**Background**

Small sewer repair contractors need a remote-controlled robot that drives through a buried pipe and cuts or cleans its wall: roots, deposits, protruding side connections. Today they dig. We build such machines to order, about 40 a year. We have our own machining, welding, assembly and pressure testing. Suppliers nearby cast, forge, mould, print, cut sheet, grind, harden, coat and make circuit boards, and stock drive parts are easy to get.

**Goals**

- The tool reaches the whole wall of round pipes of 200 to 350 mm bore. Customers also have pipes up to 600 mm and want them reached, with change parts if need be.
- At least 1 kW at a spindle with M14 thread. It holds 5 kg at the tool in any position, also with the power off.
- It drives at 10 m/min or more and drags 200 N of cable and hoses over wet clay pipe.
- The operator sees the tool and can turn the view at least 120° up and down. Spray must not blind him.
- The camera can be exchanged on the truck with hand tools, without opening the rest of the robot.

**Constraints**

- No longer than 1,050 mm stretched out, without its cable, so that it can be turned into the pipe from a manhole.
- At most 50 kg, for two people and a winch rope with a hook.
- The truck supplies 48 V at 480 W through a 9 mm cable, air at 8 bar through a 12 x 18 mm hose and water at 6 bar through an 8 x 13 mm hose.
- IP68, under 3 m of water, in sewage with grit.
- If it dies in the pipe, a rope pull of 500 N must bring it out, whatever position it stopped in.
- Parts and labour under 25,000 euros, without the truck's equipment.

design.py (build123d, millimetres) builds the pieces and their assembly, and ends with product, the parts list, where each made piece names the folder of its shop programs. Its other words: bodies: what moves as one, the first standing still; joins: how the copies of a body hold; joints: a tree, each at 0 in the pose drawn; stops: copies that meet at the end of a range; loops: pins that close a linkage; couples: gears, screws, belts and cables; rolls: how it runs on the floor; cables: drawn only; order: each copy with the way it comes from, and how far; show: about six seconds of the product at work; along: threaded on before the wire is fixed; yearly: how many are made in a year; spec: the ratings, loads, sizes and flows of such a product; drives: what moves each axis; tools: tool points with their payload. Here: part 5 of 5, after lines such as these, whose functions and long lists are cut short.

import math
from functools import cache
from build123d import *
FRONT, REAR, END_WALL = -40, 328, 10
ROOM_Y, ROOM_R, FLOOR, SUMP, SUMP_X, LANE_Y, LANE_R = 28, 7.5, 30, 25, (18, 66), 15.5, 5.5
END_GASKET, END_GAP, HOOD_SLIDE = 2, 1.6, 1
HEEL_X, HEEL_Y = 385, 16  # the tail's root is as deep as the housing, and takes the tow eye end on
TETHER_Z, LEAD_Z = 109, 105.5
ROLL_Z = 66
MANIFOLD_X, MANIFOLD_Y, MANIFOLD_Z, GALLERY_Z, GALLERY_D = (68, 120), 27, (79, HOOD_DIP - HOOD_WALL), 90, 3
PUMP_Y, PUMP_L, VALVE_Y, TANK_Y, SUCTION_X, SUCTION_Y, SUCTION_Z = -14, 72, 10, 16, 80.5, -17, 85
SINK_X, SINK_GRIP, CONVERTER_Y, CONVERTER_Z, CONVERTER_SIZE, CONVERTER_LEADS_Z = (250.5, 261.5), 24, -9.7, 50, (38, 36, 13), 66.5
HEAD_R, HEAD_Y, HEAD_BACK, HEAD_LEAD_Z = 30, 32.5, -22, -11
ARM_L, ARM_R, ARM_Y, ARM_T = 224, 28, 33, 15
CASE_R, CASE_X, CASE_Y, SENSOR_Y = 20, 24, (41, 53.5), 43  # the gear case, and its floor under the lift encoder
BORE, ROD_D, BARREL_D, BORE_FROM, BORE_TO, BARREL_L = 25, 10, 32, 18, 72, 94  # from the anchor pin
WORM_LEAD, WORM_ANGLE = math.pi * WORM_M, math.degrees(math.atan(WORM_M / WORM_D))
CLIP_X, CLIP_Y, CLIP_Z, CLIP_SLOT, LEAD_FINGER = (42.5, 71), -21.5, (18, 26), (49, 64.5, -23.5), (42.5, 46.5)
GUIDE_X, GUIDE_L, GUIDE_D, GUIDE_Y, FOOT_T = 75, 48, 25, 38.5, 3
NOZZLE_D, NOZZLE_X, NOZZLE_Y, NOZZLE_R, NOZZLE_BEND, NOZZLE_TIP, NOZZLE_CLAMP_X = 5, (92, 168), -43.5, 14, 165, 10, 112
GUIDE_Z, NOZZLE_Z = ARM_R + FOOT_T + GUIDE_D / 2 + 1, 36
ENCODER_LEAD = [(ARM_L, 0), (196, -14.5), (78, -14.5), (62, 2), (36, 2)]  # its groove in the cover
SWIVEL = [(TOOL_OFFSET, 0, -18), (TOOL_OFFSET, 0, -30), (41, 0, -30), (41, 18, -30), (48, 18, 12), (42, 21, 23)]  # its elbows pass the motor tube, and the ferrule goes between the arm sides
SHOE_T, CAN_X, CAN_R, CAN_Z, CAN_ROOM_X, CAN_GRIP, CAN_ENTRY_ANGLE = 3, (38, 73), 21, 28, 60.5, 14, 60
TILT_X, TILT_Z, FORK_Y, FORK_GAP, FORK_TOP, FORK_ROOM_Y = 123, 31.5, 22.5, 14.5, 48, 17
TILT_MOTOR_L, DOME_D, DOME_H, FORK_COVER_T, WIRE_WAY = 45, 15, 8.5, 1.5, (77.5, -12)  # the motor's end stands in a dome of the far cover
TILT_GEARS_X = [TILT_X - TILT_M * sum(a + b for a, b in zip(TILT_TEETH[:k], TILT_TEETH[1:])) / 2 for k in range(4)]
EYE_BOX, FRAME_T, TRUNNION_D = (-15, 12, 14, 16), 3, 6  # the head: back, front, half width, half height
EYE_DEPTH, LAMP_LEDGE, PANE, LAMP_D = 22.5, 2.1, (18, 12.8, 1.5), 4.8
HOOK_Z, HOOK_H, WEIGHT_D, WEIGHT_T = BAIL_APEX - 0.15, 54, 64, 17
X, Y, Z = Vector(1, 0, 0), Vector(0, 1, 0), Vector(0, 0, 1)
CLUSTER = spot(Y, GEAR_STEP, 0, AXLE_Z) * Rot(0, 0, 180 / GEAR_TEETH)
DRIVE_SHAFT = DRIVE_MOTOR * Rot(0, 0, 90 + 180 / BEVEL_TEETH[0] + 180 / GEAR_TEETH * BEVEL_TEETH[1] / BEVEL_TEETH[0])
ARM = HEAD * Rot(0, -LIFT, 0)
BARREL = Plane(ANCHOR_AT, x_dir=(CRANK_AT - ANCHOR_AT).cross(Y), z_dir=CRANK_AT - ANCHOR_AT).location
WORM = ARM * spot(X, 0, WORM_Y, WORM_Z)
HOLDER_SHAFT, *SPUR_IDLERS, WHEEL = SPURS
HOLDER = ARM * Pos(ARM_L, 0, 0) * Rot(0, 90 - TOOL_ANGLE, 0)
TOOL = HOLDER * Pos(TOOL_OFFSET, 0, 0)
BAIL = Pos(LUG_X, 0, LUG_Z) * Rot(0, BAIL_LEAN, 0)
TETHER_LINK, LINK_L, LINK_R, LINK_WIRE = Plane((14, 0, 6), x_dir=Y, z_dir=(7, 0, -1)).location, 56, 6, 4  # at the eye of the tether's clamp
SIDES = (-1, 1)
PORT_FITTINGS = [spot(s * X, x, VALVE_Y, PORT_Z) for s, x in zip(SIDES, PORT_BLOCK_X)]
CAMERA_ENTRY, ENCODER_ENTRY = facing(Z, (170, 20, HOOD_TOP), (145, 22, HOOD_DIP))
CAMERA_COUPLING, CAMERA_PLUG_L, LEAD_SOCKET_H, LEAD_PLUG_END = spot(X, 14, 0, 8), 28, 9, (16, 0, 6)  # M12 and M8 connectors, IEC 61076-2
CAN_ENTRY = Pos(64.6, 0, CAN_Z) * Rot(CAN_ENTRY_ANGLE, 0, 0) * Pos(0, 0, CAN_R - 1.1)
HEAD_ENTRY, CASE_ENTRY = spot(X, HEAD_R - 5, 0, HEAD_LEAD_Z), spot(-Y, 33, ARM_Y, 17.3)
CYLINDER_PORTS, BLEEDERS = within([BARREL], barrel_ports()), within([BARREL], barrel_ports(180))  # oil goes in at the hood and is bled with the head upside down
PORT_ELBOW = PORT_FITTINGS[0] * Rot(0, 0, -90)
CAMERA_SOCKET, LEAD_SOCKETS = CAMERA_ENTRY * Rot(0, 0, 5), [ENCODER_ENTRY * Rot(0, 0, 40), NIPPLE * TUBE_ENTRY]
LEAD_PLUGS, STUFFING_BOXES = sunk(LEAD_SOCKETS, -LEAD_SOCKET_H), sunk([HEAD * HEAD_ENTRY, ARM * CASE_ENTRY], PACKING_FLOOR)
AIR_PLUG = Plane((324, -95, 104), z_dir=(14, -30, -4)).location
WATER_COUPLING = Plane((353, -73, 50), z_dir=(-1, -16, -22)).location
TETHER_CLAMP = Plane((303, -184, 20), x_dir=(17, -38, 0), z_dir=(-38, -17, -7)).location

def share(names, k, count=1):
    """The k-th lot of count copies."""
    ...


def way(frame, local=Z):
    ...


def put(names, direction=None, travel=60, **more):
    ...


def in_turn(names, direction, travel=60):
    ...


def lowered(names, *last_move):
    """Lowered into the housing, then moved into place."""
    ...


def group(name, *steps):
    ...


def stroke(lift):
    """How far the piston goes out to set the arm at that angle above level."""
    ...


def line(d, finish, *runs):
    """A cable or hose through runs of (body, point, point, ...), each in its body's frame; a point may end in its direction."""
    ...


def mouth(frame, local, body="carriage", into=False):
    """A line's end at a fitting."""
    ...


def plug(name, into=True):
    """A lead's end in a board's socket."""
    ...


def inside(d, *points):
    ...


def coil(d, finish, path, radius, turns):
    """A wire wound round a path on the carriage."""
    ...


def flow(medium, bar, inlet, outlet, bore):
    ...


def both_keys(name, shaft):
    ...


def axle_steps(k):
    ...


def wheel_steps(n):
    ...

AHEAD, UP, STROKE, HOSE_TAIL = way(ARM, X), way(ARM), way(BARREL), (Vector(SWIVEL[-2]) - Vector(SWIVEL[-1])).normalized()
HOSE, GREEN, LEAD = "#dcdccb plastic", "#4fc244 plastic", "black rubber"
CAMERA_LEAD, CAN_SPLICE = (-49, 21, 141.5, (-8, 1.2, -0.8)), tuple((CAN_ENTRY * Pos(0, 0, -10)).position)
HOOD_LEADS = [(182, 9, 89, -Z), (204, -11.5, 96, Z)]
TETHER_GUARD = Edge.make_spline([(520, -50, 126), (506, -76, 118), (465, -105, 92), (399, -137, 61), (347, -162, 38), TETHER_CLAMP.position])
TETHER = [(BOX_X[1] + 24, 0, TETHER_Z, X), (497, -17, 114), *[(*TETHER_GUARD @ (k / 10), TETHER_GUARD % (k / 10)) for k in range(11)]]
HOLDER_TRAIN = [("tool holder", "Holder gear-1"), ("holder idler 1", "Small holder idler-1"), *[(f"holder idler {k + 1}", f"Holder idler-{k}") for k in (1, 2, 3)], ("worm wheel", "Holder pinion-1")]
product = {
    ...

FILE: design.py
    # Rails: 48 V, 10 A from the isolated surface unit, whose latching stop button cuts it and vents the tool air, by the tether, the terminal strip and the yellow lead to the
    # power board (a 7 A fuse that opens at 9.5 A, and a MOSFET that blocks a reversed supply; all axes at their rated load take 6.3 A); 24 V, 20 A from the converter straight to
    # the drive board, by four contacts and 0.5 mm2 cores each way; 12 V and 5 V, 0.5 A each, from the power board; 3.3 V, 0.1 A on the control board. CAN and video share the tether.
    # Drive board: 24 V leaves it only through four DRV8245 bridges, each with a current limit and a short-circuit cut-off, 17 A in all: drive motor (6.2 A, limit 9.1 A, two
    # contacts a lead) and its encoder at J2; holder motor (2.4 A, limit 3.2 A) at J3, through the roll shaft; roll motor (limit 2.1 A) at J4; pump (1.8 A, limit 2.4 A) at J5.
    # Control board: camera, lamps, tilt motor (0.2 A, DRV8871), its encoder and the camera's pressure switch (12 V, read through a divider) at J3, by the green and black lead; lift and
    # holder encoder at J4 (5 pins), by the thin black lead; roll potentiometer and the carriage's pressure switch at J5 (6 pins). No brakes: the worm, the check valves and the shorted gear motors hold.
    "cables": [
        # tool air and rinsing water
        line(18, HOSE, ("carriage", mouth(AIR_PLUG, (0, 0, 0), into=True), (305, -64, 116), (274, -32, 124.5), (234, -17, 124.5), (195, -17, 130),
                        (126, -19, 127), (45, -22, 124), (-45, -37, 124, (-5, -0.7, -0.7))),
             ("arm", (GUIDE_X - GUIDE_L / 2, GUIDE_Y, GUIDE_Z, X), (GUIDE_X + 30, GUIDE_Y, GUIDE_Z, X), (160, 38, 49), (225, 37, 44), (262, 37, 22)),
             ("air motor", (*SWIVEL[-1], HOSE_TAIL))),
        line(19.5, "zinc steel", ("air motor", *[(*(Vector(SWIVEL[-1]) + HOSE_TAIL * along), HOSE_TAIL) for along in (-3, 6)])),  # its ferrule
        line(13, HOSE, ("carriage", mouth(WATER_COUPLING, (0, 0, 0), into=True), (349, -48, 95), (323, -24, 125.5), (280, -2, 127),
                        (234, 8, 128), (140, 7, 134), (45, 21, 125), (-50, 32, 122.5, (-5, 1, -0.7))),
             ("arm", (NOZZLE_X[0] - 24, NOZZLE_Y, NOZZLE_Z, X))),
        # oil to both ends of the cylinder. These hoses and the next two leads slide under the straps, and each has a loop on the hood that pays out as the head rolls.
        line(6, GREEN, ("carriage", mouth(PORT_ELBOW, (10, 0, 4.3)), (98.5, -18.5, 109, X), (133.5, -1, 108.3, X), (152.5, -20, 110, -Y), (133.5, -39, 108.5, -X), (92, -27, 109.5), (70, -10, 115),
                        (48, 4, 122.8), (-10, 10, 124), (-54, 10, 128.5, (-4, 1.1, 0.6))),
             ("arm", (52.5, -27, CLIP_Z[1] + 1, -Z), mouth(CYLINDER_PORTS[0], (0, 0, 11), "arm", True))),
        line(6, GREEN, ("carriage", mouth(PORT_FITTINGS[1], (0, 0, 11)), (160, 7, 117.6), (183, 5.5, 117.4, X), (204, -15, 117.2, -Y), (183, -35, 118, -X), (162, -35, 119), (130, -37, 116.5), (92, -35, 112.5),
                        (69, -17, 113.5), (45, -3.5, 121.5), (-10, 5, 131), (-53, 16, 133, (-5, 1.7, -0.6))),
             ("arm", (58, -29.2, CLIP_Z[1], (0.1, 0.8, -5)), (78, -28.8, 1.4, (6, -1.2, -1)), mouth(CYLINDER_PORTS[1], (10, 0, 4.3), "arm", True))),
        coil(1.2, "black plastic", Edge.make_line((-9, 9, 131), (-12, 9, 131)), 10, 2),  # a loose tie keeps them and the camera's lead together
        # camera lead, green as far as the head; it is unplugged on the hood and comes off with the camera
        line(5, GREEN, ("carriage", mouth(CAMERA_SOCKET * CAMERA_COUPLING, (0, 0, CAMERA_PLUG_L)), (256, 28, 117.5, X), (271.5, 12.5, 116.6, -Y), (256, -3, 116.8, -X), (200, -2.5, 123.2), (170, -3, 124),
                        (130, -2, 125), (90, 2, 128), (45, 5, 129), (-10, 12, 138), CAMERA_LEAD)),
        line(5, LEAD, ("carriage", CAMERA_LEAD), ("arm", (54.5, -41.5, 60.5, (6, 0.6, -8)), mouth(ARM * CAN_ENTRY, (0, 0, 13), "arm", True), mouth(ARM * CAN_ENTRY, (0, 0, -10), "arm", True))),
        line(1.2, LEAD, ("arm", CAN_SPLICE, (CAN_X[1], WIRE_WAY[1], TILT_Z, X), (WIRE_WAY[0], -FORK_ROOM_Y, TILT_Z, -Y), (80.6, -22.5, TILT_Z, (0.3, -1, 0)), (82.3, -27, TILT_Z, (1, -1, 0)))),
        *[line(0.8, LEAD, ("arm", CAN_SPLICE, (x, -1.5, 28))) for x in (66, 69)],
        line(0.8, "red plastic", ("arm", (66, 0.5, 31, Z), (CAN_ROOM_X + 1, 0.5, 35, -X))),
        line(0.8, LEAD, ("arm", CAN_SPLICE, (CAN_ROOM_X + 1, -0.5, 35, -X))),
        *[line(1, LEAD, ("arm", CAN_SPLICE, (CAN_X[1], WIRE_WAY[1], TILT_Z + s * 1.1, X), (WIRE_WAY[0], -FORK_ROOM_Y, TILT_Z + s * 1.1, -Y), (81.5, -20.5, TILT_Z + s * 4, (1, 0, s)),
                         (TILT_GEARS_X[3], -20.5, TILT_Z + s * 7, X), (101, -20, TILT_Z + s / 2, X), (119, -21.7, TILT_Z + s / 2, X), (TILT_X, -18, TILT_Z + s / 2, Y)),
               ("camera", (0, -11.5, s / 2, Y), *end)) for s, end in zip(SIDES, ([(0, -5, -0.5, Y)], [(3.5, -7.8, 0.5, X), (EYE_BOX[1] - LAMP_LEDGE, -7, 0, X)]))],
        # lift and holder encoder
        line(4, LEAD, ("carriage", mouth(LEAD_PLUGS[0], LEAD_PLUG_END), (175, 36.3, 118, X), (234, 36.5, 116.2, X), (322, 37, 116.2, X), (336, 23, 117, -Y), (322, 9, 116.2, -X), (290, 10.5, 117.3, (-9, 0, 1)), (270, 14.5, 121.3),
                       (215, 13, 120.5), (186, 10, 122), (165, 10, 122.3), (110, 11, 121), (80, 7, 120.5), (45, 3.5, 116.5), (0, 0, 116.3), (-48, 0, 116.4), (-72, 0, 111.8, -X)),
             ("arm", (55.2, 18.3, 46.3, (-0.6, 4.3, -9)), (53.5, 18.5, 34.6, (-2.5, -3.7, -9)), (40.5, 17.6, 21.6, (-2, 1, -1)), mouth(ARM * CASE_ENTRY, (0, 0, 2), "arm", True),
              mouth(ARM * CASE_ENTRY, (0, 0, ARM_Y - CASE_Y[0]), "arm", True), (23, 53, 10), (10, 52.5, 6, -X))),
        line(1.5, LEAD, ("arm", *[(a[0] + (b[0] - a[0]) * t, CASE_Y[1] + 1, a[1] + (b[1] - a[1]) * t, (b[0] - a[0], 0, b[1] - a[1]))
                                  for a, b in zip(ENCODER_LEAD, ENCODER_LEAD[1:]) for t in (0.125 if a[0] == ARM_L else 0.02, 0.98)], (10, 53, 2, -X))),  # potted in its groove
        # tether with its sleeve and guard, strain relief rope, winch rope; the guard is a strip-wound metal conduit
        line(9, LEAD, ("carriage", (385, 0, TETHER_Z, X), *TETHER, mouth(TETHER_CLAMP, (0, 0, 36)), (157, -250, 5))),
        line(17, "dark grey rubber", ("carriage", *TETHER[:3])),
        line(12, "stainless steel", ("carriage", *TETHER[2:])),
        coil(2, "stainless steel", TETHER_GUARD, 6.2, 44),
        line(12, "#8a7650 plastic", ("carriage", (HEEL_X + 13, 8, 29.5, -Y), (HEEL_X + 13, -12, 29.5, -Y), (352, -71, 17), (306, -100, 25), (240, -101, 25), (197, -125, 16), (166, -162, 8), (170, -200, 6.5),
                                     (212, -220, 18), tuple((TETHER_CLAMP * TETHER_LINK * Pos(0, LINK_L, 0)).position))),
        *[line(LINK_WIRE, "stainless steel", ("carriage", *[(*(TETHER_CLAMP * TETHER_LINK * Pos(x, y, 0)).position, way(TETHER_CLAMP * TETHER_LINK, heading)) for x, y, heading in (
            (0, 0, s * X), (s * LINK_R, LINK_R, Y), (s * LINK_R, LINK_L - LINK_R, Y), (0, LINK_L, -s * X))])) for s in SIDES],
        line(4, "steel", ("hook", (0, 0, HOOK_H + WEIGHT_T + 50, Z), (0, 0, HOOK_H + WEIGHT_T + 70, Z))),
        # supply and boards. Each lead from the hood has a service loop, so that it is plugged with the hood held 80 mm up.
        inside(3.5, (367, 0, TETHER_Z, -X), (353, 0, LEAD_Z + 1.2, -X)),
        line(6, "yellow plastic", ("carriage", (353, 0, LEAD_Z, -X), (REAR - END_WALL, 0, LEAD_Z, -X))),
        inside(4, (REAR - END_WALL, -0.7, LEAD_Z - 0.7, -X), (308.5, -1.5, 93, -Z), (308.5, -0.5, 50, -Z), (310, -8, 38, -Y), (311, -15, 50, Z), (308, -12, 68), plug("supply")),
        inside(2.5, (REAR - END_WALL, 1, LEAD_Z + 1.5, -X), (305.5, 1.5, 96, -Z), (305, 1.5, 56, -Z), (305, -7, 46, -Y), (304, -15, 56, Z), (305, -15, 96, Z), plug("signals")),
        inside(4.5, (SINK_X[1], -15.5, CONVERTER_LEADS_Z, -X), (246, -15.4, 68), (228, -19.5, 70.5), (207, -20, 70.5), (196, -7, 76), (206, 5, 79.8, X), plug("converter")),
        inside(5.5, (SINK_X[1] + CONVERTER_SIZE[2], -8, CONVERTER_LEADS_Z - 0.5, X), (288, -8, 67.5, X), (304, -8, 73), (308, -7.5, 85, Z), plug("rails in")),
        inside(2.5, plug("rails out", False), (301, -11.5, 87), plug("rails in")),
        inside(0.3, plug("drive link", False), (299, 18, 99, Z), plug("control link")),
        inside(3.5, mouth(CAMERA_ENTRY, (0, 0, -6), into=True), HOOD_LEADS[0]),
        inside(2.5, mouth(ENCODER_ENTRY, (0, 0, -5), into=True), (154, 20, 91, X), (173, 11, 97.5, X), HOOD_LEADS[0]),
        inside(4.2, HOOD_LEADS[0], (169, 10.5, 75, -X), (138, 11, 74, -X), (126, -2, 75.5, -Y), (138, -15, 73.6, X), (186, -14, 73, X), HOOD_LEADS[1]),
        inside(3.5, HOOD_LEADS[1], (213, -3, 106), plug("camera")),
        inside(2.5, HOOD_LEADS[1], (207, 4, 104), plug("lift encoder")),
        # motors, roll sensor and the carriage's pressure switch; the leads to the front lie on the gear guard's tray
        inside(5, (237, 6, 64, Vector(-1, 0.7, 1)), (219, 10.5, 70), (203, 10, 71), (192, 11, 84, Z), plug("drive motor")),
        inside(3, (MANIFOLD_X[1] + PUMP_L, PUMP_Y, GALLERY_Z + 5.5, X), (201, -13, 86.5, -Z), (192, -10, 77.5, -X), (148, -11, 77.5, -X), (139, -2, 77.5, Y), (148, 7, 77.5, X), (186, 4, 78, X), plug("pump")),
        inside(3, plug("roll motor", False), (200, -17, 86), (186, -22, 73), (168, -23, 72.5, -X), (120, -22, 76.2, -X), (74, -21, 76.5, -X), (52, -17, 82.4, Vector(-2, 1, 2))),
        inside(2.5, plug("roll sensor", False), (208, -22, 104), (196, -26, 88), (170, -26, 77, -X), (72, -26, 77, -X), (30, -14, 74), (2, 6, 76), (-16, 12, 86, -X)),
        inside(1.5, (20, -19, FLOOR + 8, Z), (19, -24, 68, Z), (28, -25, 75, X), (72, -26, 77, X)),
        line(4, LEAD, ("carriage", plug("holder motor", False), (199, -22, 84), (178, -19, 77), (120, -17, 76.3), (72, -15.5, 75.5), (26, -6, 74), (0, -2, 69), (-28, 0, ROLL_Z, -X)),
             ("head", (-32, 0, 0, X), (-9, 0, HEAD_LEAD_Z, X), (27, 0, HEAD_LEAD_Z, X)),
             ("arm", (48, -0.5, 0), (70, -1, 2.5), (98, -1, 2.5), (112, 10, 2), (122, 24, 2), (137, 28, 2, X), (152, 14, 1.5), (156, -4, 0),  # the loop pays out as the arm lifts
              mouth(LEAD_PLUGS[1], LEAD_PLUG_END, "arm", True))),
    ],
    "order": [
        put("Housing"), put("Tail", X), lowered("Tail screw seal", -25, 0, 0), lowered("Tail screw", -25, 0, 0), put("Tow eye", X, 130), put("Pressure switch-2", Z, 110),
        *[group(f"idler {k + 1}", put(share("Idler gear", k)), put(share("Idler bush", k), -Y)) for k in range(4)],
        *in_turn("Axle gear-1, @idler 1, @idler 4", Z, 110), *[lowered(name, 0, -10.2, 0) for name in ("Axle gear-2", "@idler 2", "@idler 3")],
        put(share("Idler shim", 0, 4), Z, 110), lowered(share("Idler pin", 0, 4), 0, -21, 0),
        group("bevel cluster", put("Drive gear"), put("Drive gear bush-1", Y), put("Drive gear bush-2", -Y), *both_keys("Bevel key", CLUSTER), put("Bevel wheel", -Y)),
        lowered("@bevel cluster", 0, -10.2, 0), put("Gear shim-1, Gear shim-2", Z, 110),
        put("Bevel shaft", -Y, 90), *axle_steps(0), *axle_steps(1),
        group("keyed motor", put("Drive motor, Drive motor shaft"), *both_keys("Pinion key", DRIVE_SHAFT)),
        group("drive motor", put("Motor bracket"), *in_turn("Pinion bush, @keyed motor", X), *in_turn("Drive motor screw, Bevel pinion, Pinion washer, Pinion screw", -X)),
        lowered("@drive motor", 12, 0, 0), put("Bracket dowel", Z, 110), put("Bracket screw, Toe screw", Z, 110),
        group("converter", put("Heat sink"), *in_turn("Converter, Converter screw", X)), *in_turn("@converter, Heat sink screw, Gear guard, Gear guard screw", Z, 110),
        group("bulkhead", put("Bulkhead"), put("Rear roll bush, Dowel", -X), put("Roll motor, Roll motor pinion", X), put("Roll motor screw", -X),
              put("Roll potentiometer, Roll potentiometer shaft", X, 130), put("Sensor pinion", -X), put("End gasket", X, 110)),
        put("@bulkhead", -X, 110), *in_turn("Bulkhead screw, Nose gasket", -X),
        group("head", put("Head"), *in_turn("Pivot shaft, Sensor magnet-1, Pivot O-ring-1", -Y, 100), put("Pivot O-ring-2", Y), *in_turn("Lead packing-1, Packing screw-1", -X),
              *in_turn("Flange O-ring, Roll shaft, Flange screw, Roll thrust washer", X, 100)),
        # the roll nut is tightened and locked on the bench, with a socket in the open back of the nose
        group("nose", put("Nose"), *in_turn("Front roll bush, Roll seal", -X), put("Name plate", -Y), put("Lead eye", Z), put("@head", -X, 90), put("Roll shim", X),
              *[put(f"Roll key-{k}", path=[[0, 0, lift], [50, 0, 0]]) for k, lift in ((1, 5), (2, -5))], *in_turn("Roll gear, Roll tab washer, Roll nut", X)),
        *in_turn("@nose, Nose screw seal, Nose screw", -X, 110),
        *in_turn("Board post, Power board", Z, 110),
        put(share("Board standoff", 0, 4), Z), put("Drive board", Z), put(share("Board standoff", 1, 4), Z), *in_turn("Control board, Board screw", Z),
        group("gland", put("Cylinder gland"), put("Rod wiper", STROKE), put("Gland O-ring, Rod seal", -STROKE), put("Seal retainer", -STROKE)),
        group("piston", put("Piston"), put("Piston seal", -STROKE), *in_turn("@gland, Rod eye", STROKE, 100)),
        group("cylinder", put("Cylinder barrel"), put("@piston", STROKE, 100), put("Oil fitting-1", way(CYLINDER_PORTS[0])), put("Oil elbow-1", way(CYLINDER_PORTS[1])),
              *[step for k, p in enumerate(BLEEDERS) for step in in_turn(share("Bleed screw seal, Bleed screw", k), way(p))]),
        put("@cylinder", -STROKE), put("Crank pin", Y), put("Pivot washer-1", -Y), put("Pivot washer-2", Y),
        group("holder motor", put("Motor nipple"), put("Nipple O-ring", -AHEAD), put("Tube O-ring", AHEAD), put("Holder motor, Holder motor shaft", AHEAD), *in_turn("Holder motor screw, Worm seal", -AHEAD)),
        group("worm", put("Worm"), put("Front worm bearing inner, Front worm bearing outer", AHEAD)),
        group("worm drive", put("Worm housing"), put("Rear worm bearing inner, Rear worm bearing outer", AHEAD, 80), *in_turn("Worm wheel bush, Worm wheel", -Y),
              put("@worm", AHEAD, lead=WORM_LEAD, at=list(WORM.position)), *in_turn("@holder motor, Motor tube, Tube screw", AHEAD, 100), *in_turn("Lead socket-2, Lead plug-2", Y)),
        group("holder", put("Tool holder"), put("Holder shaft", -Y), put("Tenon screw", Y, 80), *in_turn("Magnet cup, Sensor magnet-2, Near holder washer", -Y)),
        group("near side", put("Near arm side"), put("Pivot bush-1, Holder bush, Pinion bearing, Holder idler pin", -Y), put("Holder pinion", -Y), *both_keys("Worm wheel key", WHEEL),
              *in_turn("Holder seal, Lead packing-2, Packing screw-2, Worm housing gasket, @worm drive, Anchor pin", Y, 90), put("Worm housing screw", -Y), put("@holder", Y)),
        put("@near side", -Y, 110),
        group("far side", put("Far arm side"), put("Pivot bush-2, Blanking screw-3, Blanking screw-4, Hose clip", -Y), *in_turn("Clip screw, Holder pin seal, Tip guard-2, Far guard screw", Y)),
        group("holder pin", put("Holder pin"), put("Holder bearing inner, Holder bearing outer", -Y)),
        *in_turn("Far holder washer, @far side", Y), put("Bridge screw, Anchor screw", Y), *in_turn("@holder pin, Tip plug, Far arm cover, Far cover screw", Y),
        *[step for k, (name, gear) in enumerate(HOLDER_TRAIN[1:-1], 1) for step in (group(name, put(gear), put(f"Holder idler bearing-{k}", Y)), put(f"@{name}", -Y))],
        group("arm cover", put("Arm cover"), put("Holder encoder", Y)),
        *in_turn("Holder gear, Lift encoder, Lift sensor screw, Arm gasket, @arm cover, Cover screw, Tip guard-1, Guard screw, Oil plug ring, Oil plug", -Y),
        group("hydraulics", put("Manifold"), put(share("Gallery plug", 0, 2), -Y), put("Gallery plug-3", Y), *in_turn("Relief valve, Relief plug", -Y),
              *in_turn("Check valve, Hydraulic pump, Pump screw", X, 100), put("Oil reservoir", -X),
              put(share("Port O-ring", 0, 4) + ["Port O-ring-7"], Z)),
        group("port block", put("Port block"), put("Oil elbow-2", -X), put("Oil fitting-2", X), put(share("Port O-ring", 2, 2), -Z)),
        group("hood", put("Hood"), put("@hydraulics", -Z), *in_turn("@port block, Port block screw, Camera socket, Lead socket-1, Fill valve, Oil fill valve, Hood plate, Hood plate screw", Z),
              put("Lead gland-2", X), put("Blanking screw-1", -Y), put("Blanking screw-2", Y)),
        *in_turn("Hood dowel, Hood gasket", Z, 80), put("@hood", path=[[HOOD_SLIDE, 0, 0], [0, 0, 80]]), put("Hood tie screw", -X),
        put(share("Small screw seal", 0, 8)[2:], Z), *in_turn("Short hood screw, Long hood screw, Lead plug-1", Z, 80), put("Camera plug", path=[list(way(CAMERA_SOCKET, X) * 10), [0, 0, 60]]),
        group("junction box", put("Junction box"), put("Tether gland", X), put("Lead gland-1", -X), put("Terminal strip", Z)),
        put("@junction box", Z), put(share("Small screw seal", 0, 2), Z), *in_turn("Box screw, Lid gasket, Box lid, Lid screw, Strap", Z),
        *[step for k, (out, side) in enumerate(((-Y, "Near"), (Y, "Far"))) for step in (
            put([f"{side} side block", f"Cheek-{k + 1}", f"Strap washer-{k + 1}", f"Strap washer-{k + 3}"], out),
            put(share("Side block screw", k, 2) + share("Cheek screw", k, 3) + [f"Strap screw-{k + 1}", f"Strap screw-{k + 3}"], out))],
        *[step for n in range(4) for step in wheel_steps(n)],
        group("window", put("Window frame"), put("Camera window, Lamp lens", -AHEAD)),
        group("camera head", put("Camera head"), *in_turn("Camera module, Lamp board, Lens O-ring, @window, Frame screw", AHEAD)),
        group("camera can", put("Camera can"), *in_turn("Pressure lamp, Pressure switch-1", AHEAD), put("Camera fill valve", -AHEAD), put("Can gland", way(ARM * CAN_ENTRY))),
        group("wire trunnion", put("Wire trunnion"), put("Trunnion O-ring-1", -Y)), group("drive trunnion", put("Drive trunnion"), put("Trunnion O-ring-2", Y)),
        group("camera", put("Camera fork"), put("@camera head", AHEAD), *in_turn("@wire trunnion, Tilt stop pin", Y), *in_turn("@drive trunnion, Tilt idler pin", -Y), put("Tilt motor, Tilt motor shaft", -Y),
              *in_turn("Tilt pinion, Tilt idler-2, Tilt idler-1, Clutch gear, Clutch wave washer, Clutch nut, Fork cover-1", -Y), put(share("Fork cover screw", 1, 4), -Y),
              put("Domed fork cover", Y), put(share("Fork cover screw", 0, 4), Y), *in_turn("@camera can, Can screw", -AHEAD), *in_turn("Camera shoe, Fork screw", -UP)),
        *in_turn("@camera, Shoe screw", UP),
        group("hose guide", put("Guide foot"), put("Hose guide", UP)), *in_turn("@hose guide, Guide screw", UP),
        group("nozzle", put("Nozzle holder"), put("Water nozzle", AHEAD), put("Water union", -AHEAD)), *in_turn("@nozzle, Nozzle screw", UP),
        put("Air motor, Air motor spindle", way(TOOL, X)), *in_turn("Clamp cap, Clamp screw", way(TOOL, X)),
        put("Air swivel", path=[list(way(TOOL) * -10), list(way(TOOL, X) * 70)]), put("Brush cup, Wire brush", way(TOOL)),
        group("bail", put("Bail"), put("Bail bar", way(BAIL, X))), put("@bail", path=[[0, 0, -9.6], [-18, 0, 0], [0, 0, 100]]),
        group("hook", put("Hook"), *in_turn("Hook weight, Rope terminal", way(BAIL))),
        put("@hook", path=[list(way(BAIL, Vector(-2.5, 0, -14))), list(way(BAIL, X) * -50)]), put("Hook latch", way(BAIL, X)),
        put("Air plug, Water coupling, Tether clamp", -Y),  # they hang on their hoses and on the tether; each lead is laid and plugged before its cover goes on
    ],
    "show": [
        {"move": {"front axle": -260}, "seconds": 1.2},
        {"light": True, "move": {"lift cylinder": stroke(43), "tool holder": -4, "camera tilt": 20}, "seconds": 1.2},
        {"move": {"head roll": 50, "spindle": 1800}, "seconds": 1.2},
        {"move": {"head roll": -50, "lift cylinder": stroke(61), "tool holder": 20, "camera tilt": 30, "spindle": 4320}, "seconds": 1.6},
        {"move": {"head roll": 0, "lift cylinder": 0, "tool holder": 0, "camera tilt": 135, "front axle": 0}, "seconds": 1.5},
    ],
    "spec": {"grams": 45000, "volts": 48, "watts": 480, "ip": 68, "use": "wet, outdoor", "loads": [{"in": "Cylinder barrel-1", "bar": 80}],
             "flows": [flow("oil", 80, CYLINDER_PORTS[1] * Pos(8, 0, 4.3), BARREL * Pos(11, 0, BORE_FROM + 2), 2),
                       flow("oil", 80, CYLINDER_PORTS[0] * Pos(0, 0, 9), BARREL * Pos(10, 0, BORE_TO - 3), 2),
                       flow("air", 8, HOLDER * Pos(SWIVEL[-1]) * Pos(1, 0, -1), HOLDER * Pos(SWIVEL[0]) * Pos(0, 0, 8), 8),
                       flow("water", 6, ARM * Pos(NOZZLE_X[0] - 22, NOZZLE_Y, NOZZLE_Z), ARM * Pos(NOZZLE_X[1] + NOZZLE_R, NOZZLE_Y + NOZZLE_R, NOZZLE_Z), 2.5)]},
}
